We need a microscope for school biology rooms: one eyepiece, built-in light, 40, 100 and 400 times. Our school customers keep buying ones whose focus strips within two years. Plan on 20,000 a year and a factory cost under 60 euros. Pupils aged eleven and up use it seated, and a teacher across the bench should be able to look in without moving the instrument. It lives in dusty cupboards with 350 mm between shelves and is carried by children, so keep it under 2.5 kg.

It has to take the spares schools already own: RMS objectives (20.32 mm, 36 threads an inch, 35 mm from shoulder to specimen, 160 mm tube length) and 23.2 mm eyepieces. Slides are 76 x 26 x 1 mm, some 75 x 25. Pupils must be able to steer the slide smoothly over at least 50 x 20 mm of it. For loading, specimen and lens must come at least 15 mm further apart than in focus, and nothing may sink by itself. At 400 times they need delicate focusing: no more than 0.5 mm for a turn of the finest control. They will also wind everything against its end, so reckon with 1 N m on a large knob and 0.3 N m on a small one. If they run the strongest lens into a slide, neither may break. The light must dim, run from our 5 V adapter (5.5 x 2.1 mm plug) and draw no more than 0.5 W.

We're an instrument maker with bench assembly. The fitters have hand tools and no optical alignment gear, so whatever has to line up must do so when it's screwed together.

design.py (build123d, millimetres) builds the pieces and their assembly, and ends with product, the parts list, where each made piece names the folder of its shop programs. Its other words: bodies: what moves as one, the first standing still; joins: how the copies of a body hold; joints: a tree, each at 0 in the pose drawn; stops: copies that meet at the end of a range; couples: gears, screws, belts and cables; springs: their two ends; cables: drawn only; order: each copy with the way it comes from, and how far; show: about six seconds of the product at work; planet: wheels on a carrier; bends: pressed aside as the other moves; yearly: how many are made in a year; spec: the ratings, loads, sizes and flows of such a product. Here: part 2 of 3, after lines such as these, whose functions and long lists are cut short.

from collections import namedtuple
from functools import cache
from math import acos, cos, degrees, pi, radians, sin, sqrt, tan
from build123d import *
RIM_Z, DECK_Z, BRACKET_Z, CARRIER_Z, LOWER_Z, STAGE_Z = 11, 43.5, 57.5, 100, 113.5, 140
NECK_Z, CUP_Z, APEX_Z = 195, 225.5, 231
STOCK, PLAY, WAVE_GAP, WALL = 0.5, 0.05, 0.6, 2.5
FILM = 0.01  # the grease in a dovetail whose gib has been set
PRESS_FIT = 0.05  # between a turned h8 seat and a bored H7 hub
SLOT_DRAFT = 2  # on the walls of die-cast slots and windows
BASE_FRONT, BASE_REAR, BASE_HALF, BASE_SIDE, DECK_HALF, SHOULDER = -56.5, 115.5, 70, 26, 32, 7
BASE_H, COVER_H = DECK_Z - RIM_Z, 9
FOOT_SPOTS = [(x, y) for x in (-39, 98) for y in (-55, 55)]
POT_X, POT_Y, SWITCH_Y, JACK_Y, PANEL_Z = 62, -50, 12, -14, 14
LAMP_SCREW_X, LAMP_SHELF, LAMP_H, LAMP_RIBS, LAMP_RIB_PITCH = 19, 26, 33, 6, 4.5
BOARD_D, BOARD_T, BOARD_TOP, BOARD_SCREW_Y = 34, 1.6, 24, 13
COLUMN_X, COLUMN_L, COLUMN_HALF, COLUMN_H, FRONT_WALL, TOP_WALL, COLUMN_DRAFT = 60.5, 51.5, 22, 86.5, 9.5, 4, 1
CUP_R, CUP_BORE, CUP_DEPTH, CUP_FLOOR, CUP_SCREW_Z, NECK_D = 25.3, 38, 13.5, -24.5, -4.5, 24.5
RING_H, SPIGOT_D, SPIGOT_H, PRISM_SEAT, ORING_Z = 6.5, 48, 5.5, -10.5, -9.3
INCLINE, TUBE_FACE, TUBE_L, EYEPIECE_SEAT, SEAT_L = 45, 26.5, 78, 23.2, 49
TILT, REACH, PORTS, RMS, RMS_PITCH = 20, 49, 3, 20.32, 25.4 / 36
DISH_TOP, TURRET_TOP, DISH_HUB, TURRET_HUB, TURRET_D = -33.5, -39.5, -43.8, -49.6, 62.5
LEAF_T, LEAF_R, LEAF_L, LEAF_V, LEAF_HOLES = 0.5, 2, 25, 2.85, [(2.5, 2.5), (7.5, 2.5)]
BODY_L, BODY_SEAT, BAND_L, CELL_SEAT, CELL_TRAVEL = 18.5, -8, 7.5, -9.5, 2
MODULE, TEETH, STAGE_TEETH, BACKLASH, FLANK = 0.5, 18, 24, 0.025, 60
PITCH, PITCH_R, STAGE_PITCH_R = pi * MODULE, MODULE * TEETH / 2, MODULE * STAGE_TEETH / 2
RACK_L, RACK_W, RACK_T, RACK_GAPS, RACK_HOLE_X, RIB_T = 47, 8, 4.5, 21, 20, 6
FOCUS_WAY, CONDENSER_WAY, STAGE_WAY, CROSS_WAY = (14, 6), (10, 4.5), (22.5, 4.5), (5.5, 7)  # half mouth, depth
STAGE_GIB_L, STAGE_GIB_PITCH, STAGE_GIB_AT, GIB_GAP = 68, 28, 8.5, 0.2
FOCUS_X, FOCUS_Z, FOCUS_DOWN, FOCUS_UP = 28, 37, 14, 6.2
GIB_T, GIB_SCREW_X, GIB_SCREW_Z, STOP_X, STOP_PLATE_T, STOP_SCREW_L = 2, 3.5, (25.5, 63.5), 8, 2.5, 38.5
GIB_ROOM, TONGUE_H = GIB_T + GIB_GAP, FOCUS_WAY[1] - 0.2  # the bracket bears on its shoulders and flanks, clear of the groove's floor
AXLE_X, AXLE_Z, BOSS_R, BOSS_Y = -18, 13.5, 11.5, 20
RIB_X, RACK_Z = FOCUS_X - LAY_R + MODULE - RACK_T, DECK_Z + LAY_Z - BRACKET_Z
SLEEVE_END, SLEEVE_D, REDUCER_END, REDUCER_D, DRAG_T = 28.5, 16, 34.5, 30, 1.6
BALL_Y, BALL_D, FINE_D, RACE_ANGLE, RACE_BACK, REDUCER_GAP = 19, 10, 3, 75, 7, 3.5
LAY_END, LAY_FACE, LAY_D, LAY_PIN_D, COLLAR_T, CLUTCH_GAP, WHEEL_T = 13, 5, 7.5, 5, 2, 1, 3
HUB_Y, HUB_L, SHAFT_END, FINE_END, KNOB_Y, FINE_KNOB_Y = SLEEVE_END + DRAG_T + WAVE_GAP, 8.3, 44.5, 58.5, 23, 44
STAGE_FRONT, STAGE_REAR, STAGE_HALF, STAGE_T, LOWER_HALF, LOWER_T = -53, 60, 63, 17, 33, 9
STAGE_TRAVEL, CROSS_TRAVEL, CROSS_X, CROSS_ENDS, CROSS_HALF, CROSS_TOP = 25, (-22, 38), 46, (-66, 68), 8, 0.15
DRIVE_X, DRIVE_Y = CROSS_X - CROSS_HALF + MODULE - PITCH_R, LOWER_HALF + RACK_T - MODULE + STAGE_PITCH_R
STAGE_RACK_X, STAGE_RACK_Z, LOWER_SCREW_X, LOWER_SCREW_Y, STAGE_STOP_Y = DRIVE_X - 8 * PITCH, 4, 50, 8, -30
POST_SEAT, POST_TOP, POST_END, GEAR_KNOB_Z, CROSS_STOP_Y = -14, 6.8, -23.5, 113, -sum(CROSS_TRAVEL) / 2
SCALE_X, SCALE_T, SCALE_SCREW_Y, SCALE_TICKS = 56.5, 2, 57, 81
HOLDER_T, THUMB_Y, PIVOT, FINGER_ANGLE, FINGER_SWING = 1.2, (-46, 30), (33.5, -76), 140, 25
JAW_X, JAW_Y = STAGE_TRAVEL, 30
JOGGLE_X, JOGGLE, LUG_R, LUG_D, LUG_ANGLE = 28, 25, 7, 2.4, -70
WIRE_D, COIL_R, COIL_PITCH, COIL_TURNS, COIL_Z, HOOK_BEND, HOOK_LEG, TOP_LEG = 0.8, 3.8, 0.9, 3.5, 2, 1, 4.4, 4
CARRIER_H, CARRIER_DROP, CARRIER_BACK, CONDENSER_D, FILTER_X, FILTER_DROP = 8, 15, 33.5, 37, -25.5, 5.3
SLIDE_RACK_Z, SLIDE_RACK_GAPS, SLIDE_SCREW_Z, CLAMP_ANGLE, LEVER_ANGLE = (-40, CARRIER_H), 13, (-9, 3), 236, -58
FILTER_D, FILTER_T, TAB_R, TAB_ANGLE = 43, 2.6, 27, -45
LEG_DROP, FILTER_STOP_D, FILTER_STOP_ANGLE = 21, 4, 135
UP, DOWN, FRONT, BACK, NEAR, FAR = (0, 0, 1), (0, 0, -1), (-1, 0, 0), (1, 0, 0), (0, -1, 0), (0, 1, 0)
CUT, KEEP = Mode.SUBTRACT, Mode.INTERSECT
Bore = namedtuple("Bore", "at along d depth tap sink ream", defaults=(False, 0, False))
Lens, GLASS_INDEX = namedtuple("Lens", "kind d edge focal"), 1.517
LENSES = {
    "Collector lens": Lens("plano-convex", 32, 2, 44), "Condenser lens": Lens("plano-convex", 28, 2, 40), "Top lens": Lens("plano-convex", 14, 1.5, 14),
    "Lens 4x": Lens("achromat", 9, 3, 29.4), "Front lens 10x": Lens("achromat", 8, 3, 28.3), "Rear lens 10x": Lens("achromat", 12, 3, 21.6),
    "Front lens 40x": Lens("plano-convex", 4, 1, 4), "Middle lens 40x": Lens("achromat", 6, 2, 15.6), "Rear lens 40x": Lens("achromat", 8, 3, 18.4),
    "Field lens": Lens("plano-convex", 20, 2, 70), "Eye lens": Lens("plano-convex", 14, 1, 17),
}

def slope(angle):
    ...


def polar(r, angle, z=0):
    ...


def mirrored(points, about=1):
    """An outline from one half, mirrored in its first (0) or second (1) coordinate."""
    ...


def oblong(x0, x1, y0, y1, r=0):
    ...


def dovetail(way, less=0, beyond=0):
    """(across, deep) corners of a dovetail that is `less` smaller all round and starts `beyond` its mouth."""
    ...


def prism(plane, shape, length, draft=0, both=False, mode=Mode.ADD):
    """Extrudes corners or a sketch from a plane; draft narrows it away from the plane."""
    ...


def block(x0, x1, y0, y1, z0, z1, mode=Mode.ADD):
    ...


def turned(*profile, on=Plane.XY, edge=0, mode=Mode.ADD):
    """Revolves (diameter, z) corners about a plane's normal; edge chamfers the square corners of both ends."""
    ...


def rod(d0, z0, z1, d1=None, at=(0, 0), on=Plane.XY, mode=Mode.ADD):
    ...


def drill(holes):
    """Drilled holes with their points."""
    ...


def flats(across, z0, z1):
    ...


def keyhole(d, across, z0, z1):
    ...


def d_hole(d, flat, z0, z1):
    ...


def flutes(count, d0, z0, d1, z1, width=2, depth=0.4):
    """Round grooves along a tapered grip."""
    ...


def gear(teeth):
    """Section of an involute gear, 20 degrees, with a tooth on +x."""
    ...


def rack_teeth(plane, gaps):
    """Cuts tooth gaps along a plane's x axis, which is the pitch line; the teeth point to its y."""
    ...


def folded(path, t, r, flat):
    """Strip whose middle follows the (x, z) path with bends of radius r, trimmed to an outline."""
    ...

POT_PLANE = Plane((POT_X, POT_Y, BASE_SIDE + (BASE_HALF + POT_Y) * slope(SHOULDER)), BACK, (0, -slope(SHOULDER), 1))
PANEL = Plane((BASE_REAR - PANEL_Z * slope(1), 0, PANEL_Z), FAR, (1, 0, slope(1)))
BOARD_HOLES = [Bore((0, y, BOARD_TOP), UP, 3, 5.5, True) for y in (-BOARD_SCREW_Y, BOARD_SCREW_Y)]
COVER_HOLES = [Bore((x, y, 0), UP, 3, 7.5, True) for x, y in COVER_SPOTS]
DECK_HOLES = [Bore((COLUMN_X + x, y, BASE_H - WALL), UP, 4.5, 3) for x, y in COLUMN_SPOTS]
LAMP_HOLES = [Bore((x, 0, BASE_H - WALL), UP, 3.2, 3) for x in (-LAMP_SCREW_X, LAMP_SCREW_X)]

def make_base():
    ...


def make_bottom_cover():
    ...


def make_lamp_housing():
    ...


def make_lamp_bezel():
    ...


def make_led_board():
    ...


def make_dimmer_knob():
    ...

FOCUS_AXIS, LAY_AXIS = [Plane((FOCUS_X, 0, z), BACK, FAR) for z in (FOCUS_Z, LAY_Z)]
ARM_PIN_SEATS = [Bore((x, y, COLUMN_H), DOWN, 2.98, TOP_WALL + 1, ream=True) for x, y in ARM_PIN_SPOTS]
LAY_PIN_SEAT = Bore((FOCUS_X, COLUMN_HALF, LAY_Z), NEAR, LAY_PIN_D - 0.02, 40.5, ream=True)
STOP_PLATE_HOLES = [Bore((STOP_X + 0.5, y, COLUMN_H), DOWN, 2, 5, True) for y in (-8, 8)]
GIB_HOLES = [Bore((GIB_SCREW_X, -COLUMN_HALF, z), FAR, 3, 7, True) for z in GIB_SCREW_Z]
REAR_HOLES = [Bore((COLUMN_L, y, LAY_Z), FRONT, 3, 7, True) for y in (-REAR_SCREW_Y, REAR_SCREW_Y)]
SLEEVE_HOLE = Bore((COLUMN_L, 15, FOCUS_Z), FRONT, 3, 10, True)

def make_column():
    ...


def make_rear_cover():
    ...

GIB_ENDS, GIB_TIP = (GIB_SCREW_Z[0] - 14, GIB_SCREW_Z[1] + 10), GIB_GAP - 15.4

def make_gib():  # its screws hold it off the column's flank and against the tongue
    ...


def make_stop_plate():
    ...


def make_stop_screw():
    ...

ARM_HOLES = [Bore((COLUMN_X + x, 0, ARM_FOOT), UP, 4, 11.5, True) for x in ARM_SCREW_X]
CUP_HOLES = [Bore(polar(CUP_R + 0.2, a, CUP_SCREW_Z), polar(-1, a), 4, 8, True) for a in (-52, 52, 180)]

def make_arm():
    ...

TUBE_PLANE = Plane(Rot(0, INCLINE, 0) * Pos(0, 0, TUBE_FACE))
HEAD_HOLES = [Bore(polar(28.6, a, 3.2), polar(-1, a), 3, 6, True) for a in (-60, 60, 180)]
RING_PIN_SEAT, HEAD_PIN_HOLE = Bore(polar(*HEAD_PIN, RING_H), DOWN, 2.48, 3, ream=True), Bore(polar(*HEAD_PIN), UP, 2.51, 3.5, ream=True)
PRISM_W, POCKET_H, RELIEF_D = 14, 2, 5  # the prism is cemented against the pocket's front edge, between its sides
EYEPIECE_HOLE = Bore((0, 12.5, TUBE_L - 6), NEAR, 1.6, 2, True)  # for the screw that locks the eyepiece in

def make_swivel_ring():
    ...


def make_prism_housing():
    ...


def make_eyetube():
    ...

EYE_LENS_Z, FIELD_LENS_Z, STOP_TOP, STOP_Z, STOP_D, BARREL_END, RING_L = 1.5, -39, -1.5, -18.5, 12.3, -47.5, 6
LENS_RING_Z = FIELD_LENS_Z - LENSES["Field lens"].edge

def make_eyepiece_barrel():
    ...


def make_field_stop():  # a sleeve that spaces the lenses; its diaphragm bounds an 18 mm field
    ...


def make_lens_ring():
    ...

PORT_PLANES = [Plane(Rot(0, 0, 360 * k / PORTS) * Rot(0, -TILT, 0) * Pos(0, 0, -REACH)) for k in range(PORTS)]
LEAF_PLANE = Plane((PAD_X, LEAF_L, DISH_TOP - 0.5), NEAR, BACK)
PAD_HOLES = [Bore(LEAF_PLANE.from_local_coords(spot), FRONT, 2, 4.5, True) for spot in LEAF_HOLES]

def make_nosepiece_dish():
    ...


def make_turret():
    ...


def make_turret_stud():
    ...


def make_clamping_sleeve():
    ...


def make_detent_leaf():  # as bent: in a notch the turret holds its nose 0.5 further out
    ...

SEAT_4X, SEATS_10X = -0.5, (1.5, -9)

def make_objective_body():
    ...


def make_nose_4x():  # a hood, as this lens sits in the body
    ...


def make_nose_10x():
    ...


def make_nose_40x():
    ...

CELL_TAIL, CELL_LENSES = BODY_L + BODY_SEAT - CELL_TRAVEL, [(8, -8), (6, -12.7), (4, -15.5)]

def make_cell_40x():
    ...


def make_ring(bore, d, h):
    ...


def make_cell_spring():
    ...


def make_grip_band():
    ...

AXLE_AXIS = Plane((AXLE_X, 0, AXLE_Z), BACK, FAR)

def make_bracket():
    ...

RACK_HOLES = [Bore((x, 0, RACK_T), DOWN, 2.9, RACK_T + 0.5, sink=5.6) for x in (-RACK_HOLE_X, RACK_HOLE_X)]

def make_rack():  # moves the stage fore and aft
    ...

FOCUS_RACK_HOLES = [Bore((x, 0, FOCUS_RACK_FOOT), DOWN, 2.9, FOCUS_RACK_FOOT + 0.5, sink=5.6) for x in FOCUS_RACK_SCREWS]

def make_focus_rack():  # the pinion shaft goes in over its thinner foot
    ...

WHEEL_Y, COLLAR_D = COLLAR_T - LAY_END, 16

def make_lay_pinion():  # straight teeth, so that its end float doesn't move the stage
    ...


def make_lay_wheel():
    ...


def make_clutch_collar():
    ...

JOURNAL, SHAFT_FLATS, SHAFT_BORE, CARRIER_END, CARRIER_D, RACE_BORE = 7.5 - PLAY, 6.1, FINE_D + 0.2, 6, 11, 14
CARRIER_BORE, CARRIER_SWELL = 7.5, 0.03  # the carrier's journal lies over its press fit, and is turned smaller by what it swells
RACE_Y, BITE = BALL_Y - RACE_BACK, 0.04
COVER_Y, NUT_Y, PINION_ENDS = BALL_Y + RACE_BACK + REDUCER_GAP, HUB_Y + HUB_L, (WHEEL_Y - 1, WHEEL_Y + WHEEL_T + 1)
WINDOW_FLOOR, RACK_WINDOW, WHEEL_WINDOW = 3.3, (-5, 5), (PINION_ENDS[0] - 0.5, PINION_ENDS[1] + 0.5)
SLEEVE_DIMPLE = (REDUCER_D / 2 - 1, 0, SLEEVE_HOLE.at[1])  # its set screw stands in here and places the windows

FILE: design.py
def make_focus_sleeve():
    with BuildPart() as part:
        turned((7.5, -SLEEVE_END), (SLEEVE_D - 0.03, -SLEEVE_END), (SLEEVE_D - 0.03, RACE_Y - 3), (REDUCER_D - 0.03, RACE_Y - 3), (REDUCER_D - 0.03, REDUCER_END), (26, REDUCER_END),
               (26, COVER_Y - 1), (25, COVER_Y - 1), (25, RACE_Y), (CARRIER_D, RACE_Y), (CARRIER_D, CARRIER_END - 0.5), (10.5, CARRIER_END - 0.5), (10.5, -LAY_END), (7.5, -LAY_END), edge=0.4)
        block(-10, -WINDOW_FLOOR, -10, 10, *RACK_WINDOW, CUT)
        block(-10, 10, -10, -WINDOW_FLOOR, *WHEEL_WINDOW, CUT)
        rod(3.1, 0, 2, on=Plane(SLEEVE_DIMPLE, z_dir=BACK), mode=CUT)
    return part.part

def make_pinion_shaft():  # its knob floats on the flats, so that the lock nut sets the tension washer's drag
    with BuildPart() as part:
        turned((SHAFT_BORE, -SHAFT_END), (6, -SHAFT_END), (6, 2 - NUT_Y), (JOURNAL, 2 - NUT_Y), (JOURNAL, 4),
               (CARRIER_BORE + PRESS_FIT, 4), (CARRIER_BORE + PRESS_FIT, RACE_Y), (SHAFT_BORE, RACE_Y), edge=0.3)  # this end is pressed home in the carrier
        prism(Plane.XY.offset(PINION_ENDS[0]), gear(TEETH), PINION_ENDS[1] - PINION_ENDS[0])
        rod(SHAFT_BORE, -SHAFT_END, 0, mode=CUT)
        flats(SHAFT_FLATS, -SHAFT_END, 1 - HUB_Y)
    return part.part


BALL_HOLES = [Bore(polar(BALL_D + FINE_D / 2, 120 * k + 90, BALL_Y), polar(-1, 120 * k + 90), BALL_D + 0.03, BALL_D + 1.4) for k in range(3)]
BALL_FLOAT = 0.25  # each hole is drawn out both ways along the axis: the races place the balls, and the shoulder the carrier


def make_ball_carrier():  # its knob is clamped against the end of the hub
    hub, journal = RACE_BORE - 0.4, CARRIER_D - PLAY - CARRIER_SWELL
    with BuildPart() as part:
        turned((CARRIER_BORE, CARRIER_END), (journal, CARRIER_END), (journal, RACE_Y), (hub, RACE_Y), (hub, BALL_Y - 2.5), (21, BALL_Y - 2.5), (21, BALL_Y + 2.5),
               (hub, BALL_Y + 2.5), (hub, HUB_Y), (JOURNAL, HUB_Y), (JOURNAL, NUT_Y - 2), (6, NUT_Y - 2),
               (6, SHAFT_END), (SHAFT_BORE, SHAFT_END), (SHAFT_BORE, RACE_Y), (CARRIER_BORE, RACE_Y), edge=0.3)
        flats(SHAFT_FLATS, HUB_Y, SHAFT_END)
        for h in BALL_HOLES:
            with BuildSketch(Plane(h.at, UP, h.along)):
                SlotCenterToCenter(2 * BALL_FLOAT, h.d)
            extrude(amount=h.depth, mode=CUT)
    return part.part


def race_face(d):
    """Height of the race's cone above its back."""
    touch = (BALL_D + FINE_D) / 2 - BITE + BALL_D / 2 * cos(radians(RACE_ANGLE))
    return RACE_BACK + BITE - BALL_D / 2 * sin(radians(RACE_ANGLE)) + (d / 2 - touch) / slope(RACE_ANGLE)


RACE_CONE = [(d, race_face(d)) for d in (RACE_BORE, 21)]


def make_race():
    with BuildPart() as part:
        turned((RACE_BORE, 0), (24.9, 0), (24.9, RACE_CONE[1][1]), *reversed(RACE_CONE))
    return part.part


COVER_SEAT, COVER_FLANGE = REDUCER_END - COVER_Y, 2


def make_reducer_cover():  # tightened on the sleeve's end, which fixes the spring's length
    top = COVER_SEAT + COVER_FLANGE
    with BuildPart() as part:
        turned((17, 0), (26, 0), (26, COVER_SEAT - 1.5), (24.6, COVER_SEAT - 1.5), (24.6, COVER_SEAT), (REDUCER_D, COVER_SEAT), (REDUCER_D, top), (17, top), edge=0.5)
        block(-20, 20, -0.75, 0.75, top - 1, top, CUT)
    return part.part


# Each fine knob is clamped on its flat between two nuts; the inner one leaves 0.1 of end float to the nylon washer
FINE_FLAT, FINE_FLAT_L, FINE_THREAD, FINE_HUB, DISC_D, DISC_T, DISC_Z = 1.1, 12.5, 14, 9, 15.4, 0.5, 17.6
NYLON_T, FLOAT, THIN_NUT = 0.5, 0.1, 1.5
FINE_SEAT = SHAFT_END + NYLON_T + FLOAT + THIN_NUT - FINE_KNOB_Y


def make_fine_shaft():
    with BuildPart() as part:
        rod(FINE_D, -FINE_END, FINE_END)
        for side in (-1, 1):
            block(FINE_FLAT, 2, -2, 2, side * FINE_END - FINE_FLAT_L * (side > 0), side * FINE_END + FINE_FLAT_L * (side < 0), CUT)
    return part.part


INSERT_BORE = 7.55, SHAFT_FLATS + PLAY


def insert_blank(bore=0):
    """Knurled below its groove; origin as the coarse knob's."""
    low, high = HUB_Y - KNOB_Y, NUT_Y - KNOB_Y
    with BuildPart() as part:
        turned((bore, low), (10.4, low), (10.4, high - 3), (9.6, high - 3), (9.6, high - 1.5), (12, high - 1.5), (12, high), (bore, high))
    return part.part


def make_knob_insert():
    with BuildPart() as part:
        add(insert_blank())
        keyhole(*INSERT_BORE, 0, 20)
    return part.part


def make_coarse_knob():
    hub, seat = HUB_Y - KNOB_Y, NUT_Y - KNOB_Y
    with BuildPart() as part:
        turned((44, 0), (48, 0), (43.5, 17.5), (41.5, 19), (35, 21.5), (19, 21.5), (18.5, seat), (0, seat), (0, hub), (15.6, hub), (16, seat - 2),
               (22.4, seat - 2), (23, 19.5), (34, 19.5), (39.6, 17))
        add(insert_blank(), mode=CUT)
        flutes(10, 47.2, 3, 43.5, 17.5)
    return part.part


def make_fine_knob():
    with BuildPart() as part:
        turned((0, FINE_SEAT), (6.6, FINE_SEAT), (6.8, FINE_HUB - 2), (12, FINE_HUB - 2), (12.3, 16), (16.6, 16), (18.4, 6.5), (26.5, 3.5), (26.7, 1), (30.4, 1), (30.4, 2), (30, 4.7),
               (22.5, 7.8), (20.5, 17.7), (19, 18.5), (16, 18.5), (15.8, DISC_Z), (9.2, DISC_Z), (9, FINE_HUB), (0, FINE_HUB))
        d_hole(FINE_D + 0.1, FINE_FLAT + PLAY, FINE_SEAT, FINE_HUB)
    return part.part


def make_knob_disc():  # self-adhesive
    with BuildPart() as part:
        rod(DISC_D, 0, DISC_T)
    return part.part


# ---- Stage. Origins on the optical axis: under the lower plate, on top of the upper one.
LOWER_ENDS = (-27, 58)
LOWER_HOLES = [Bore((LOWER_SCREW_X, y, LOWER_T - STAGE_WAY[1]), DOWN, 4.5, 5, sink=9) for y in (-LOWER_SCREW_Y, LOWER_SCREW_Y)]
LOWER_RACK_HOLES = [Bore((STAGE_RACK_X + x, LOWER_HALF, STAGE_RACK_Z), NEAR, 2.5, 4.7, True) for x in (-RACK_HOLE_X, RACK_HOLE_X)]
STAGE_STOP_HOLE = Bore((0, STAGE_STOP_Y, 0), UP, 3, LOWER_T + 1, True)
# Both ways of the stage run in damping grease, and three screws set a brass gib against each
STAGE_GIB_SPOTS = [k * STAGE_GIB_PITCH for k in (-1, 0, 1)]
STAGE_GIB_SECTION = [(v / slope(FLANK) + t, -v) for v, t in ((0.2, 0), (STAGE_WAY[1] - 0.1, 0), (STAGE_WAY[1] - 0.1, GIB_T), (0.2, GIB_T))]
STAGE_GIB_DIMPLES = [(x, 2.7, -2.5) for x in STAGE_GIB_SPOTS]
STAGE_DIMPLE_D = 2.7  # ISO 273 clearance for M2.5
LOWER_WAY = (STAGE_WAY[0] + GIB_ROOM / 2, STAGE_WAY[1])
LOWER_GIB_HOLES = [Bore((STAGE_GIB_AT + x, -LOWER_HALF - STOCK, LOWER_T + z), FAR, 2.5, 8.5, True) for x, _, z in STAGE_GIB_DIMPLES]
CROSS_GIB_HOLES = [Bore((STAGE_REAR, STAGE_GIB_AT + y, z), FRONT, 2.5, 8, True) for y, _, z in STAGE_GIB_DIMPLES]


def make_stage_gib():
    with BuildPart() as part:
        prism(Plane.YZ.offset(-STAGE_GIB_L / 2), STAGE_GIB_SECTION, STAGE_GIB_L)
        for at in STAGE_GIB_DIMPLES:
            rod(STAGE_DIMPLE_D, 0, 3, on=Plane(at, z_dir=FAR), mode=CUT)
    return part.part


def lower_casting():
    half, depth = STAGE_WAY
    with BuildPart() as part:
        prism(Plane.XY.offset(-STOCK), oblong(*LOWER_ENDS, -LOWER_HALF - STOCK, LOWER_HALF + STOCK, 3), LOWER_T + STOCK, 1.5)
        prism(Plane.XY.offset(LOWER_T), oblong(-40, 70, 0.3 - half - GIB_ROOM, half - 0.3), STOCK - depth, 3, mode=CUT)
        rod(CONDENSER_D + 1, -STOCK, LOWER_T, CONDENSER_D + 2, mode=CUT)
    return part.part


def make_lower_plate():
    with BuildPart() as part:
        add(lower_casting())
        block(-40, 70, -40, LOWER_HALF, 0, LOWER_T, KEEP)
        prism(Plane.YZ.offset(-40), [(u - GIB_ROOM / 2, LOWER_T - v) for u, v in dovetail(LOWER_WAY)], 110, mode=CUT)
        drill(LOWER_HOLES + LOWER_RACK_HOLES + LOWER_GIB_HOLES + [STAGE_STOP_HOLE])
    return part.part


RAIL_TOP, RAIL_ENDS = LOWER_Z + LOWER_T - STAGE_Z, (-40, 41)
SCALE_HOLES = [Bore((SCALE_X, y, 0), DOWN, 2, 4.7, True) for y in (-SCALE_SCREW_Y, SCALE_SCREW_Y)]
CROSS_SLOT = CROSS_TRAVEL[1] - CROSS_TRAVEL[0] + 5.6


def stage_hollow():
    rim = Plane.XY.offset(-STAGE_T)
    with BuildPart() as core:
        prism(rim, oblong(STAGE_FRONT + WALL, STAGE_REAR - WALL, WALL - STAGE_HALF, STAGE_HALF - WALL, 2), STAGE_T - 3, 1.5)
        fillet(core.edges().group_by(Axis.Z)[-1], 1)
        prism(Plane.XY, oblong(34, 70, -70, 70), -CROSS_WAY[1] - 3, 3, mode=CUT)
        rod(17, POST_SEAT, 0, 18, (DRIVE_X, DRIVE_Y), mode=CUT)
        for x in (-2.9, STAGE_TRAVEL + 2.9):  # ribs that end the travel at the stage stop
            prism(Plane.XY, oblong(x - 1.75, x + 1.75, -STAGE_HALF, -22), -STAGE_T, 1.4, mode=CUT)
    return core.part


def stage_casting():
    (half, depth), flare = CROSS_WAY, 2 * 4 * slope(SLOT_DRAFT)
    with BuildPart() as part:
        prism(Plane.XY.offset(-STAGE_T), oblong(STAGE_FRONT, STAGE_REAR, -STAGE_HALF, STAGE_HALF, 3), STAGE_T + STOCK, 1)
        fillet(part.edges().group_by(Axis.Z)[-1], 1.8)
        add(stage_hollow(), mode=CUT)
        for side in (-1, 1):
            prism(Plane.XY.offset(-2), oblong(*RAIL_ENDS, side * 19.2, side * 25.9), RAIL_TOP - STAGE_WAY[1] + 2 - STOCK, 1.2)
        prism(Plane.XY.offset(STOCK), oblong(CROSS_X - half + 0.3, CROSS_X + half - 0.3, -70, 70), -depth, 3, mode=CUT)
        with BuildSketch(mode=Mode.PRIVATE) as opening:
            with Locations((-1, 0)):
                SlotOverall(62, 35)
        prism(Plane.XY.offset(STOCK), opening.sketch, -3 - STOCK, SLOT_DRAFT, mode=CUT)
        with BuildSketch(mode=Mode.PRIVATE) as slot:  # its narrow lower edge ends the cross slide's travel
            with Locations((CROSS_X, 0)):
                SlotOverall(CROSS_SLOT + flare, 5.8 + flare, rotation=90)
        prism(Plane.XY.offset(1 - depth), slot.sketch, -4, SLOT_DRAFT, mode=CUT)
        rod(10.3, POST_SEAT, -3.5, 9.3, (DRIVE_X, DRIVE_Y), mode=CUT)
    return part.part


def make_stage_plate():
    with BuildPart() as part:
        add(stage_casting())
        block(-70, 70, -70, 70, 0, 1, CUT)  # the top is faced true to the rails
        prism(Plane.XZ.offset(-70), [(CROSS_X + u, -v) for u, v in dovetail(CROSS_WAY)], 140, mode=CUT)
        with BuildPart(mode=CUT):
            block(-50, 70, -30, 30, -30, RAIL_TOP + 0.2)
            prism(Plane.YZ.offset(-50), [(u, RAIL_TOP - v) for u, v in dovetail(STAGE_WAY, FILM, 0.2)], 120, mode=CUT)
        rod(11, POST_SEAT, -3, at=(DRIVE_X, DRIVE_Y), mode=CUT)
        rod(12, POST_SEAT, POST_SEAT + 7, at=(DRIVE_X, DRIVE_Y), mode=CUT)
        drill(SCALE_HOLES + CROSS_GIB_HOLES)
    return part.part


CROSS_SIDE = [(CROSS_WAY[0] - FILM - CROSS_TOP / slope(FLANK), CROSS_TOP), (CROSS_HALF, (CROSS_WAY[0] - FILM - CROSS_HALF) * slope(FLANK)), (CROSS_HALF, FILM - CROSS_WAY[1])]
CROSS_SECTION = [(x - GIB_ROOM * (x > 0), z) for x, z in mirrored(CROSS_SIDE, 0)]
CROSS_HOLES = [Bore((0, y, CROSS_TOP), DOWN, 3, 8.5, True) for y in (*THUMB_Y, CROSS_STOP_Y)]
CROSS_LINE, CROSS_GAPS = Plane((MODULE - CROSS_HALF, DRIVE_Y, 0), FAR, UP), range(-27, 16)


def make_cross_slide():
    with BuildPart() as part:
        prism(Plane.XZ.offset(-CROSS_ENDS[1]), CROSS_SECTION, CROSS_ENDS[1] - CROSS_ENDS[0])
        rack_teeth(CROSS_LINE, CROSS_GAPS)
        drill(CROSS_HOLES)
    return part.part


SCALE_FLAT = oblong(-4, 3.3, 1 - STAGE_HALF, STAGE_HALF - 1, 1)
TICKS = [(k - SCALE_TICKS // 2, 4 if k % 10 == 0 else 3 if k % 5 == 0 else 2) for k in range(SCALE_TICKS)]  # place, length
SCALE_BORES = [Bore((0, h.at[1], SCALE_T), DOWN, 2.4, 3, sink=4.5) for h in SCALE_HOLES]

def make_scale():
    with BuildPart() as part:
        prism(Plane.XY, SCALE_FLAT, SCALE_T)
        with BuildSketch(Plane.XY.offset(SCALE_T)):
            for y, length in TICKS:
                with Locations((SCALE_FLAT[0][0] + length / 2, y)):
                    Rectangle(length, 0.2)
        extrude(amount=-0.3, mode=CUT)
        drill(SCALE_BORES)
    return part.part


def make_drive_post():
    with BuildPart() as part:
        turned((5, POST_END), (8 - PLAY, POST_END), (8 - PLAY, -3), (16, -3), (16, 0), (10.6, 0), (10.6, 1.5), (12, 1.5), (12, 5.8), (10, POST_TOP), (5, POST_TOP), edge=0.4)
        flats(14, -3, 0)
    return part.part


GEAR_KNOB_HUB, SMALL_HUB, SMALL_FLATS, STUB_L, STUB_FLAT = -5.5, 5, 4.1, 10.7, -0.4
GEAR_KNOB_BORE, SMALL_BORE = Bore((0, 0, 9.9), DOWN, 8, 16, ream=True), (5, SMALL_FLATS + PLAY)


def gear_knob_moulding():
    with BuildPart() as part:
        turned((0, GEAR_KNOB_HUB), (12, GEAR_KNOB_HUB), (12.2, -2), (20, -2), (20.4, -10), (24.4, -10), (24, -0.6), (22.8, 0), (10.6, 0), (10.6, 8), (10.4, 9.9), (0, 9.9))
        flutes(20, 24.4, -10, 24, -0.6)
        prism(Plane.XY, gear(STAGE_TEETH), 8)
        turned((0, GEAR_KNOB_HUB), (7.7, GEAR_KNOB_HUB), (7.55, 2), (7.7, 9.9), (0, 9.9), mode=CUT)
    return part.part


def make_gear_knob():
    with BuildPart() as part:
        add(gear_knob_moulding())
        drill([GEAR_KNOB_BORE])
    return part.part


def knob_stub(z):
    """The end of a shaft, from z upward: the knob slides onto its flats, and a lock nut draws it against a wave washer to set the drag."""
    return (5 - PLAY, z + SMALL_HUB - 1.5), (4, z + SMALL_HUB - 1.5), (4, z + STUB_L), (0, z + STUB_L)


CROSS_SHAFT = POST_TOP - POST_END + WAVE_GAP


def make_cross_pinion():
    with BuildPart() as part:
        turned((0, -2), (5 - PLAY, -2), *knob_stub(CROSS_SHAFT), edge=0.4)
        prism(Plane.XY, gear(TEETH), -3.7)
        flats(SMALL_FLATS, CROSS_SHAFT + STUB_FLAT, 50)
    return part.part


def small_knob_casting():
    with BuildPart() as part:
        turned((0, 0), (18.4, 0), (19.6, 0.6), (20, 11), (16.2, 11), (15.8, 2), (8.8, 2), (8.6, SMALL_HUB), (0, SMALL_HUB))
        flutes(16, 20, 11, 19.6, 0.6)
        rod(4, 0, SMALL_HUB, mode=CUT)
    return part.part


def make_small_knob():
    with BuildPart() as part:
        add(small_knob_casting())
        keyhole(*SMALL_BORE, 0, SMALL_HUB)
    return part.part


# ---- Slide holder for ISO 8037 slides, 76 x 26 down to 75 x 25
LUG_SPOT = tuple(Vector(PIVOT) + polar(LUG_R, FINGER_ANGLE + LUG_ANGLE))[:2]
INDEX_NOTCH = [(52, CROSS_STOP_Y + 1), (51, CROSS_STOP_Y), (52, CROSS_STOP_Y - 1)]  # the scale is read here
CORNER_RELIEF = [(JAW_X, JAW_Y - 1.5, 0.6), (JAW_X + 2, JAW_Y + 0.5, 0.8), (JAW_X + 0.5, JAW_Y + 2, 0.8), (JAW_X - 1.5, JAW_Y, 0.6)]
HOLDER_FLAT = [(7, JAW_Y, 1), (7, 45, 2), (52, 45, 2), *INDEX_NOTCH, (52, -60, 2), (44, -64, 2), (44, -86.5, 9), (JAW_X, -86.5, 9),
               (JAW_X, -33, 1), (34.5, -28, 1), (34.5, 11.5, 1), (JAW_X, 16.5, 1), *CORNER_RELIEF]
HOLDER_PUNCHES = [((CROSS_X, y), 3.4) for y in THUMB_Y] + [(LUG_SPOT, LUG_D + 0.3)]
PIVOT_HOLE = Bore((*PIVOT, 0), UP, 4.6, 2.5, sink=5.8)


def make_slide_holder():
    with BuildPart() as part:
        prism(Plane.XY, HOLDER_FLAT, HOLDER_T)
        for spot, d in HOLDER_PUNCHES:
            rod(d, 0, HOLDER_T, at=spot, mode=CUT)
        drill([PIVOT_HOLE])
    return part.part


FINGER_FLAT = [(-10.5, -10.8, 9), (-10.5, 5, 3), (-15, 9, 1.5), (-13, 12, 1.5), (-7, 9.5, 3), (8, 9.5, 20),
               (46, 4.5, 150), (75, 1, 0.8), (75, -1, 0.8), (52, -5, 150), (10, -10.8, 30)]
FINGER_PATH = [(x, z + HOLDER_T / 2) for x, z in ((-20, 0), (JOGGLE_X, 0), (JOGGLE_X + HOLDER_T / slope(JOGGLE), -HOLDER_T), (80, -HOLDER_T))]
SPRING_TURN = Rot(0, 0, 120)  # one end of the spring is hooked in the finger, the other in the cap
FINGER_PUNCHES = [((0, 0), 6.2), (tuple((SPRING_TURN * Pos(0.3 - COIL_R, -0.35 - HOOK_LEG)).position)[:2], WIRE_D + 1)]


def lug_slot():
    with BuildSketch() as slot:
        SlotArc(CenterArc((0, 0), LUG_R, LUG_ANGLE - 1.5, 3 - FINGER_SWING, mode=Mode.PRIVATE), LUG_D + 0.4)
    return slot.sketch


def make_finger():
    with BuildPart() as part:
        folded(FINGER_PATH, HOLDER_T, HOLDER_T, FINGER_FLAT)
        for spot, d in FINGER_PUNCHES:
            rod(d, 0, HOLDER_T, at=spot, mode=CUT)
        prism(Plane.XY, lug_slot(), HOLDER_T, mode=CUT)
    return part.part


POST_H, CAP_RIM, CAP_H = 6.5, HOLDER_T + 0.2, 8.7
SPRING_TIPS = (-COIL_R, -HOOK_LEG, 0.1), (COIL_R, -TOP_LEG, POST_H + 1.2)
POST_HOLE = Bore((0, 0, POST_H), DOWN, 3, 4.7, True)


def make_pivot_post(tail=0):  # riveted flush into the holder; with a tail it is the blank
    foot = [(4.55, -HOLDER_T - tail)] if tail else [(PIVOT_HOLE.sink, -HOLDER_T), (4.55, (PIVOT_HOLE.sink - 4.55) / 2 - HOLDER_T)]
    with BuildPart() as part:
        turned((0, foot[0][1]), *foot, (4.55, 0), (6, 0), (6, POST_H), (0, POST_H))
        drill([POST_HOLE])
    return part.part


def make_spring_cap():
    with BuildPart() as part:
        turned((3.3, POST_H), (13.6, POST_H), (13.8, CAP_RIM), (17, CAP_RIM), (16.7, CAP_H - 0.7), (15.3, CAP_H), (6.72, CAP_H), (3.3, CAP_H - 1.71))
        rod(LUG_D, 0.1 - HOLDER_T, CAP_RIM, at=tuple(polar(LUG_R, LUG_ANGLE))[:2])  # keys the cap and stops the finger
        rod(LUG_D, CAP_RIM, 7.5, LUG_D + 0.15, tuple(polar(LUG_R, LUG_ANGLE))[:2])
        rod(WIRE_D + 0.3, POST_H, POST_H + 1.4, at=tuple((SPRING_TURN * Pos(SPRING_TIPS[1])).position)[:2], mode=CUT)
    return part.part


def make_finger_spring():
    ends = COIL_Z, COIL_Z + COIL_TURNS * COIL_PITCH
    low, high = ends[0] - WIRE_D / 2 - PLAY, ends[1] + WIRE_D / 2 + PLAY
    with BuildPart() as part:
        turned(*[(2 * COIL_R + side * (WIRE_D + PLAY), z) for side, z in ((-1, low), (1, low), (1, high), (-1, high))])
        for tip, z in zip(SPRING_TIPS, ends):
            with BuildLine():
                FilletPolyline(tip, (*tip[:2], z), (tip[0], 0, z), radius=HOOK_BEND)
            with BuildSketch(Plane(tip)):
                Circle(WIRE_D / 2)
            sweep()
    return part.part


KNURL, KNURL_ENDS = [tuple(polar(4 - 0.3 * (k % 3 == 0), 360 * k / 60))[:2] for k in range(60)], (5, 9.5)


def thumbscrew_blank():
    with BuildPart() as part:
        turned((0, -8), (3, -8), (3, 0), (5, 0), (5, KNURL_ENDS[0]), *[(8, z) for z in KNURL_ENDS], (0, KNURL_ENDS[1]), edge=0.4)
    return part.part


def make_thumbscrew():
    with BuildPart() as part:
        add(thumbscrew_blank())
        prism(Plane.XY.offset(-8), KNURL, 18, mode=KEEP)
    return part.part


# ---- Condenser. Origin: the underside of the carrier's ring, on the optical axis.
CARRIER_HOLES = [Bore((CARRIER_BACK, 0, z), FRONT, 3, 8, True) for z in SLIDE_SCREW_Z]
CLAMP_HOLE = Bore(polar(25.2, CLAMP_ANGLE, 3.7), polar(-1, CLAMP_ANGLE), 3, 8, True)
FILTER_HOLE = Bore((FILTER_X, 0, -FILTER_DROP), UP, 3, 7, True)
FILTER_STOP = polar((FILTER_D + FILTER_STOP_D) / 2 + PLAY, FILTER_STOP_ANGLE)


def carrier_casting():
    top = Plane.XY.offset(CARRIER_H)
    with BuildPart() as part:
        rod(49.6, 0, CARRIER_H, 50)
        prism(top, oblong(27, CARRIER_BACK + 0.8, -17, 17, 1), -CARRIER_H - LEG_DROP, 1.2)
        # a leg on the far side meets the bracket's boss and keeps the filter off the lamp at the lowest focus
        prism(Plane.YZ.offset(20), [(-20, -CARRIER_DROP), (11, -CARRIER_DROP), (11.5, -LEG_DROP), (-20, -LEG_DROP)], 20, mode=CUT)
        prism(top, oblong(18, 30, -12, 12), -5, 2)
        rod(6.4, -FILTER_DROP, CARRIER_H, 7, (FILTER_X, 0))
        rod(FILTER_STOP_D, -FILTER_DROP - FILTER_T, CARRIER_H, FILTER_STOP_D + 0.6, tuple(FILTER_STOP)[:2])  # centres the filter
        rod(CONDENSER_D - 1.4, 0, CARRIER_H, CONDENSER_D - 0.7, mode=CUT)
    return part.part


def make_condenser_carrier():
    with BuildPart() as part:
        add(carrier_casting())
        block(CARRIER_BACK, 40, -20, 20, -20, 20, CUT)
        rod(CONDENSER_D, 0, CARRIER_H, mode=CUT)  # standard 37 mm condenser sleeve
        drill(CARRIER_HOLES + [CLAMP_HOLE, FILTER_HOLE])
    return part.part


SLIDE_T = COLUMN_X + AXLE_X - PITCH_R + MODULE - CARRIER_BACK - PLAY
SLIDE_SECTION = mirrored([(v, CONDENSER_WAY[0] - PLAY + (min(v, SLIDE_T - 1.2) - 0.5) / slope(FLANK)) for v in (0, SLIDE_T - 1.2, SLIDE_T)])
SLIDE_HOLES = [Bore((SLIDE_T, 0, z), FRONT, 3.4, SLIDE_T + 0.5, sink=6.72) for z in SLIDE_SCREW_Z]
SLIDE_LINE, SLIDE_GAPS = Plane((SLIDE_T + PLAY - MODULE, 0, BRACKET_Z + AXLE_Z - CARRIER_Z), UP, FAR), range(-6, SLIDE_RACK_GAPS - 5)


def make_condenser_rack():
    with BuildPart() as part:
        prism(Plane.XY.offset(SLIDE_RACK_Z[0]), SLIDE_SECTION, SLIDE_RACK_Z[1] - SLIDE_RACK_Z[0])
        rack_teeth(SLIDE_LINE, SLIDE_GAPS)
        drill(SLIDE_HOLES)
    return part.part


def make_condenser_axle():
    with BuildPart() as part:
        turned((0, -BOSS_Y - 2), (11.5, -BOSS_Y - 2), (11.5, -BOSS_Y), (10 - PLAY, -BOSS_Y), (10 - PLAY, -14), (JOURNAL, -14), (JOURNAL, 5), (6 - PLAY, 5), (6 - PLAY, BOSS_Y + WAVE_GAP + STUB_FLAT),
               (5 - PLAY, BOSS_Y + WAVE_GAP + STUB_FLAT), *knob_stub(BOSS_Y + WAVE_GAP), edge=0.4)
        prism(Plane.XY.offset(-5), gear(TEETH), 10)
        flats(SMALL_FLATS, BOSS_Y + WAVE_GAP + STUB_FLAT, 40)
        block(-7, 7, -0.75, 0.75, -BOSS_Y - 2, -BOSS_Y - 1, CUT)
    return part.part


FLANGE_T, IRIS_T, LOW_LENS_Z, TOP_LENS_Z = 1.5, 3.5, 11, 30


def make_condenser_body():
    with BuildPart() as part:
        turned((33, -FLANGE_T), (42, -FLANGE_T), (42, 0), (CONDENSER_D - PLAY, 0), (CONDENSER_D - PLAY, 10), (16, 24), (16, TOP_LENS_Z + 0.5), (15, TOP_LENS_Z + 1), (10, TOP_LENS_Z + 1),
               (10, TOP_LENS_Z), (14, TOP_LENS_Z), (14, 21), (26, LOW_LENS_Z + 1), (26, LOW_LENS_Z), (28, LOW_LENS_Z), (28, 5), (32.25, 5), (32.25, 2.5), (33, 2.5), edge=0.3)
    return part.part


def make_filter_ring():
    with BuildPart() as part:
        with BuildSketch():
            Circle(4)
            with Locations((-FILTER_X, 0)):
                Circle(FILTER_D / 2)
                with PolarLocations(TAB_R - 6, 1, TAB_ANGLE):  # finger tab
                    SlotOverall(12, 6)
            with Locations((5, 0)):
                Rectangle(10, 7)
        extrude(amount=-FILTER_T)
        rod(3.2, -FILTER_T, 0, mode=CUT)
        rod(32.2, -1.5, 0, at=(-FILTER_X, 0), mode=CUT)
        rod(29, -FILTER_T, 0, at=(-FILTER_X, 0), mode=CUT)
    return part.part


# ---- Bought parts
@cache
def make_screw(kind, d, length):
    head, high = {"cap": (1.5 * d + 1, d), "pan": (min(2 * d, 5.6), 0.8 * d)}.get(kind, (0, 0))
    with BuildPart() as part:
        top = {"set": [(d, 0)], "sunk": [(d, -0.62 * d), (2.24 * d, 0)], "cap": [(d, 0), (head, 0), (head, high)], "pan": [(d, 0), (head, 0), (head, high / 2), (0.6 * head, high)]}[kind]
        turned((0, -length), (0.76 * d, -length), (d, 0.12 * d - length), *top, (0, high))
        with BuildSketch(Plane.XY.offset(high)):
            if kind == "pan":
                Rectangle(d, d / 5)
                Rectangle(d / 5, d)
            else:
                RegularPolygon({"cap": 0.4, "sunk": 0.32, "set": 0.25}[kind] * d, 6, major_radius=False)
        extrude(amount=-0.45 * d, mode=CUT)
    return part.part


@cache
def make_nut(d, across, h):
    with BuildPart() as part:
        with BuildSketch():
            RegularPolygon(across / 2, 6, major_radius=False)
            Circle(d / 2, mode=CUT)
        extrude(amount=h)
    return part.part


@cache
def make_pin(d, length):
    with BuildPart() as part:
        turned((0, 0), (d, 0), (d, length), (0, length), edge=d / 10)
    return part.part


Wave = namedtuple("Wave", "bore d t free force gap turns", defaults=(WAVE_GAP, 1))
WAVES = {"Reducer washer": Wave(19, 24.5, 0.55, 5.1, 250, REDUCER_GAP, 3), "Clutch washer": Wave(8.4, 16, 0.6, 1.6, 200, CLUTCH_GAP),
         "Tension washer": Wave(8.4, 16, 0.3, 1.3, 29), "Gear knob washer": Wave(8.4, 16, 0.25, 1.4, 19), "Turret washer": Wave(6.4, 12, 0.15, 1.35, 7),
         "Axle washer": Wave(6.4, 12, 0.25, 1.1, 21), "Cross washer": Wave(5.3, 11, 0.2, 1.1, 14), "Filter washer": Wave(3.2, 7, 0.15, 0.85, 8)}


def make_wave(name):
    return make_ring(WAVES[name].bore, WAVES[name].d, WAVES[name].gap)


@cache
def make_lens(name):
    """Plano-convex, with a flat rim; the flat face is z = 0."""
    _, d, edge, focal = LENSES[name]
    r, curve = (d - PLAY) / 2, (GLASS_INDEX - 1) * focal
    top = edge + curve - sqrt(curve ** 2 - (0.89 * r) ** 2)
    with BuildPart() as part:
        with BuildSketch(Plane.XZ):
            with BuildLine():
                Polyline((0, top), (0, 0), (r, 0), (r, edge), (0.89 * r, edge))
                TangentArc((0, top), (0.89 * r, edge), tangent=(1, 0))
            make_face()
        revolve(axis=Axis.Z)
    return part.part


def make_prism():
    half, h = PRISM_W / 2, 16
    with BuildPart() as part:
        prism(Plane.XZ.offset(-half), [(half, 0), (-half, 0), (-half - h * slope(INCLINE / 2), h), (half - h, h)], PRISM_W)
    return part.part


def make_iris():
    with BuildPart() as part:
        turned((22, -1), (34, -IRIS_T), (42, -IRIS_T), (42, 0), (33, 0), (33, 3), (29, 3), (29, 0), (22, -0.7))
        with BuildSketch(Plane.XY.offset(-2.6)):
            Polygon((0, 0), *[tuple(polar(30, a))[:2] for a in (4, -30, -64)], align=None)
            Circle(18, mode=CUT)
        extrude(amount=1.7, mode=CUT)
    return part.part


def make_iris_lever():
    with BuildPart() as part:
        turned((0, 18.05), (1.6, 18.05), (1.6, 23), (2.6, 23), (2.6, 26), (0, 26), on=Plane((0, 0, -IRIS_T / 2), z_dir=BACK))
    return part.part


def make_pot():
    with BuildPart() as part:
        turned((0, -8), (16, -8), (16, 0), (7, 0), (7, 6.5), (6, 6.5), (6, 1), (0, 1))
        for x in (-5, 0, 5):
            block(x - 1, x + 1, 5, 14, -3, -2.5)
    return part.part


def make_pot_shaft():
    with BuildPart() as part:
        rod(6 - PLAY, 1, 9)
        rod(6, 9, 16.5)
        block(-0.5, 0.5, -4, 4, 9, 17, CUT)
    return part.part


def make_switch():
    with BuildPart() as part:
        block(-9.5, 9.5, -6.35, 6.35, -11, 0)
        block(-10.5, 10.5, -7.5, 7.5, 0, 2)
        prism(Plane.XZ.offset(-5), [(-8.3, 2), (8.3, 2), (8.3, 5.1), (-8.3, 3)], 10)
        for x in (-3.5, 3.5):
            block(x - 0.4, x + 0.4, -2.4, 2.4, -17.1, -11)
    return part.part


def make_jack():
    with BuildPart() as part:
        turned((0, -13), (6.5, -13), (6.5, -8), (8, -8), (8, 0), (10, 0), (10, 2), (5.6, 2), (5.6, -7), (2, -7), (2, 1), (0, 1))
    return part.part


def make_foot():
    with BuildPart() as part:
        rod(10.1, -2, 0, 12)
    return part.part


def seat(hole, out=0):
    """Where a screw stands over its hole, `out` from the mouth."""
    return Plane(Vector(hole.at) - Vector(hole.along).normalized() * out, z_dir=-Vector(hole.along)).location


def along(y, flip=False):
    """A place on the z axis of a frame, facing back if flipped."""
    return Pos(0, 0, y) * Rot(180 * flip, 0, 0)


AT_BASE, AT_DECK, AT_COLUMN, AT_BRACKET = Pos(0, 0, RIM_Z), Pos(0, 0, DECK_Z), Pos(COLUMN_X, 0, DECK_Z), Pos(COLUMN_X, 0, BRACKET_Z)
AT_CUP, AT_HEAD, AT_NOSE = Pos(0, 0, CUP_Z), Pos(0, 0, CUP_Z + RING_H), Pos(0, 0, APEX_Z) * Rot(0, TILT, 0)
AT_LOWER, AT_STAGE, AT_CARRIER = Pos(0, 0, LOWER_Z), Pos(0, 0, STAGE_Z), Pos(0, 0, CARRIER_Z)
AT_FOCUS, AT_LAY, AT_AXLE = AT_COLUMN * FOCUS_AXIS.location, AT_COLUMN * LAY_AXIS.location, AT_BRACKET * AXLE_AXIS.location
AT_TUBE = AT_HEAD * TUBE_PLANE.location
AT_EYEPIECE = AT_TUBE * along(TUBE_L)
AT_PORTS = [AT_NOSE * port.location for port in PORT_PLANES]
AT_10X, AT_4X, AT_40X = [port * along(-BODY_L) for port in AT_PORTS]
AT_POT = AT_BASE * POT_PLANE.location * along(-WALL * cos(radians(SHOULDER)))
AT_SWITCH, AT_JACK = [AT_BASE * PANEL.location * Pos(y, 0, 0) for y in (SWITCH_Y, JACK_Y)]
AT_BOARD = AT_BASE * along(BOARD_TOP - BOARD_T)
AT_HOLDER = AT_STAGE * along(CROSS_TOP)
AT_PIVOT = AT_HOLDER * Pos(*PIVOT, HOLDER_T) * Rot(0, 0, FINGER_ANGLE)
AT_POST = AT_STAGE * Pos(DRIVE_X, DRIVE_Y, POST_SEAT)
AT_GEAR_KNOB = Pos(DRIVE_X, DRIVE_Y, GEAR_KNOB_Z)
AT_CROSS_PINION = AT_POST * along(POST_TOP, True)

AT_FOCUS_RACK, AT_RACK = AT_BRACKET * Plane((RIB_X, 0, RACK_Z), UP, BACK).location, AT_LOWER * Plane((STAGE_RACK_X, LOWER_HALF, STAGE_RACK_Z), BACK, FAR).location
AT_STAGE_GIBS = [AT_LOWER * Pos(STAGE_GIB_AT, -STAGE_WAY[0], LOWER_T) * Rot(0, 0, 180), AT_STAGE * Pos(CROSS_X + CROSS_WAY[0] - GIB_ROOM, STAGE_GIB_AT, 0) * Rot(0, 0, -90)]
AT_SMALL_KNOBS = [AT_AXLE * along(BOSS_Y + WAVE_GAP), AT_CROSS_PINION * along(CROSS_SHAFT)]
AT_SLIDE_RACK, AT_CROSS = AT_CARRIER * Pos(CARRIER_BACK, 0, 0), AT_STAGE * Pos(CROSS_X, 0, 0)
AT_STOP_PLATE = AT_COLUMN * Pos(STOP_X, 0, COLUMN_H)
AT_IRIS, AT_FILTER = AT_CARRIER * along(-FLANGE_T) * Rot(0, 0, LEVER_ANGLE), AT_CARRIER * Pos(FILTER_X, 0, -FILTER_DROP)
AT_BALLS = [AT_FOCUS * Pos(h.along * (BITE - (BALL_D + FINE_D) / 2)) * along(BALL_Y) for h in BALL_HOLES]
BOTH_ENDS = [AT_FOCUS * along(0, flip) for flip in (True, False)]

if __name__ == "__main__":
    body, band, race, coarse, fine = make_objective_body(), make_grip_band(), make_race(), make_coarse_knob(), make_fine_knob()
    small_knob, thumbscrew, foot, insert, collar, gib = make_small_knob(), make_thumbscrew(), make_foot(), make_knob_insert(), make_clutch_collar(), make_stage_gib()
    assembly = Compound(children=[
        AT_BASE * make_base(),  # Base
        AT_BASE * make_bottom_cover(),  # Bottom cover
        *[AT_BASE * seat(h, 2) * make_screw("pan", 3, 8) for h in COVER_HOLES],  # Cover screw
        *[AT_BASE * Pos(x, y, -COVER_H) * foot for x, y in FOOT_SPOTS],  # Foot
        AT_DECK * make_lamp_housing(),  # Lamp housing
        AT_DECK * along(LAMP_SHELF) * make_lens("Collector lens"),  # Collector lens
        AT_DECK * along(LAMP_SHELF + 2) * make_lamp_bezel(),  # Lamp bezel
        *[AT_BASE * seat(h) * make_screw("pan", 2.9, 9.5) for h in LAMP_HOLES],  # Lamp screw
        AT_BOARD * make_led_board(),  # LED board
        *[AT_BASE * seat(h, BOARD_T) * make_screw("pan", 3, 6) for h in BOARD_HOLES],  # Board screw
        AT_POT * make_pot(),  # Potentiometer
        AT_POT * make_pot_shaft(),  # Potentiometer shaft
        AT_BASE * POT_PLANE.location * make_nut(7, 10, 2),  # Potentiometer nut
        AT_POT * along(3) * make_dimmer_knob(),  # Dimmer knob
        AT_SWITCH * make_switch(),  # Switch
        AT_JACK * make_jack(),  # Power socket
        AT_JACK * along(-WALL, True) * make_nut(8, 13, 4),  # Socket nut
        AT_COLUMN * make_column(),  # Column
        *[AT_BASE * seat(h) * make_screw("cap", 4, 10) for h in DECK_HOLES],  # Column screw
        AT_COLUMN * Plane.YZ.offset(COLUMN_L).location * make_rear_cover(),  # Rear cover
        *[AT_COLUMN * seat(h, WALL) * make_screw("sunk", 3, 8) for h in REAR_HOLES],  # Rear screw
        AT_COLUMN * make_gib(),  # Gib
        *[AT_COLUMN * seat(h, -COLUMN_HALF - GIB_TIP + 6) * make_screw("set", 3, 6) for h in GIB_HOLES],  # Gib screw
        AT_STOP_PLATE * make_stop_plate(),  # Stop plate
        *[AT_COLUMN * seat(h, STOP_PLATE_T) * make_screw("sunk", 2, 6) for h in STOP_PLATE_HOLES],  # Plate screw
        Pos(COLUMN_X + STOP_X, 0, LOWER_Z + FOCUS_UP) * make_stop_screw(),  # Stop screw
        AT_STOP_PLATE * along(STOP_PLATE_T) * make_nut(2.5, 5, 2),  # Lock nut
        *[AT_COLUMN * seat(h, -4) * make_pin(3, 8) for h in ARM_PIN_SEATS],  # Arm pin
        AT_CUP * make_arm(),  # Arm
        *[AT_CUP * seat(h, TOP_WALL + (COLUMN_X + COLUMN_L + 4 - h.at[0]) * slope(COLUMN_DRAFT)) * make_screw("cap", 4, 14) for h in ARM_HOLES],  # Arm screw
        AT_CUP * make_swivel_ring(),  # Swivel ring
        AT_CUP * along(ORING_Z) * Torus(18.25, 0.75),  # O-ring
        *[AT_CUP * seat(h, -0.45) * make_screw("set", 4, 8) for h in CUP_HOLES],  # Cup screw
        AT_CUP * along(PRISM_SEAT) * make_prism(),  # Prism
        AT_CUP * seat(RING_PIN_SEAT, -RING_PIN_SEAT.depth) * make_pin(2.5, 6),  # Head pin
        AT_HEAD * make_prism_housing(),  # Prism housing
        *[AT_HEAD * seat(h, -0.625) * make_screw("set", 3, 4) for h in HEAD_HOLES],  # Head screw
        AT_TUBE * make_eyetube(),  # Eyetube
        AT_EYEPIECE * make_eyepiece_barrel(),  # Eyepiece barrel
        AT_TUBE * seat(EYEPIECE_HOLE, 0.5) * make_screw("set", 1.6, 2),  # Eyepiece screw
        AT_EYEPIECE * along(EYE_LENS_Z, True) * make_lens("Eye lens"),  # Eye lens
        AT_EYEPIECE * make_field_stop(),  # Field stop
        AT_EYEPIECE * along(FIELD_LENS_Z, True) * make_lens("Field lens"),  # Field lens
        AT_EYEPIECE * along(LENS_RING_Z) * make_lens_ring(),  # Lens ring
        AT_NOSE * make_nosepiece_dish(),  # Nosepiece dish
        AT_CUP * along(CUP_FLOOR) * make_clamping_sleeve(),  # Clamping sleeve
        AT_NOSE * make_turret(),  # Turret
        AT_NOSE * along(TURRET_HUB - WAVE_GAP) * make_wave("Turret washer"),  # Turret washer
        AT_NOSE * along(DISH_HUB) * make_turret_stud(),  # Turret stud
        AT_NOSE * LEAF_PLANE.location * make_detent_leaf(),  # Detent leaf
        *[AT_NOSE * seat(h, LEAF_T) * make_screw("pan", 2, 4) for h in PAD_HOLES],  # Leaf screw
        *[port * body for port in AT_PORTS],  # Objective body
        AT_4X * make_nose_4x(),  # Nose 4x
        AT_10X * make_nose_10x(),  # Nose 10x
        AT_40X * make_nose_40x(),  # Nose 40x
        *[place * along(-BAND_L) * band for place in (AT_10X, AT_40X)],  # Grip band
        AT_40X * make_cell_40x(),  # Cell 40x
        AT_40X * along(CELL_SEAT + 3) * make_cell_spring(),  # Cell spring
        AT_PORTS[1] * along(SEAT_4X) * make_lens("Lens 4x"),  # Lens 4x
        AT_10X * along(SEATS_10X[0]) * make_lens("Rear lens 10x"),  # Rear lens 10x
        AT_10X * along(SEATS_10X[1]) * make_lens("Front lens 10x"),  # Front lens 10x
        AT_40X * along(CELL_LENSES[0][1]) * make_lens("Rear lens 40x"),  # Rear lens 40x
        AT_40X * along(CELL_LENSES[1][1]) * make_lens("Middle lens 40x"),  # Middle lens 40x
        AT_40X * along(CELL_LENSES[2][1]) * make_lens("Front lens 40x"),  # Front lens 40x
        AT_BRACKET * make_bracket(),  # Bracket
        AT_FOCUS_RACK * make_focus_rack(),  # Focus rack
        AT_RACK * make_rack(),  # Rack
        *[place * seat(h) * make_screw("sunk", 2.5, 8) for place, holes in ((AT_FOCUS_RACK, FOCUS_RACK_HOLES), (AT_RACK, RACK_HOLES)) for h in holes],  # Rack screw
        AT_COLUMN * seat(LAY_PIN_SEAT, -LAY_PIN_SEAT.depth) * make_pin(LAY_PIN_D, 40),  # Lay pin
        AT_LAY * make_lay_pinion(),  # Lay pinion
        *[AT_LAY * along(y) * collar for y in (-LAY_FACE - COLLAR_T, -LAY_END)],  # Clutch collar
        AT_LAY * along(WHEEL_Y + WHEEL_T) * make_wave("Clutch washer"),  # Clutch washer
        AT_LAY * along(WHEEL_Y) * make_lay_wheel(),  # Lay wheel
        AT_FOCUS * make_focus_sleeve(),  # Focus sleeve
        AT_COLUMN * seat(SLEEVE_HOLE, 8 + FOCUS_X + SLEEVE_DIMPLE[0] - COLUMN_L) * make_screw("set", 3, 8),  # Sleeve screw
        AT_FOCUS * make_pinion_shaft(),  # Pinion shaft
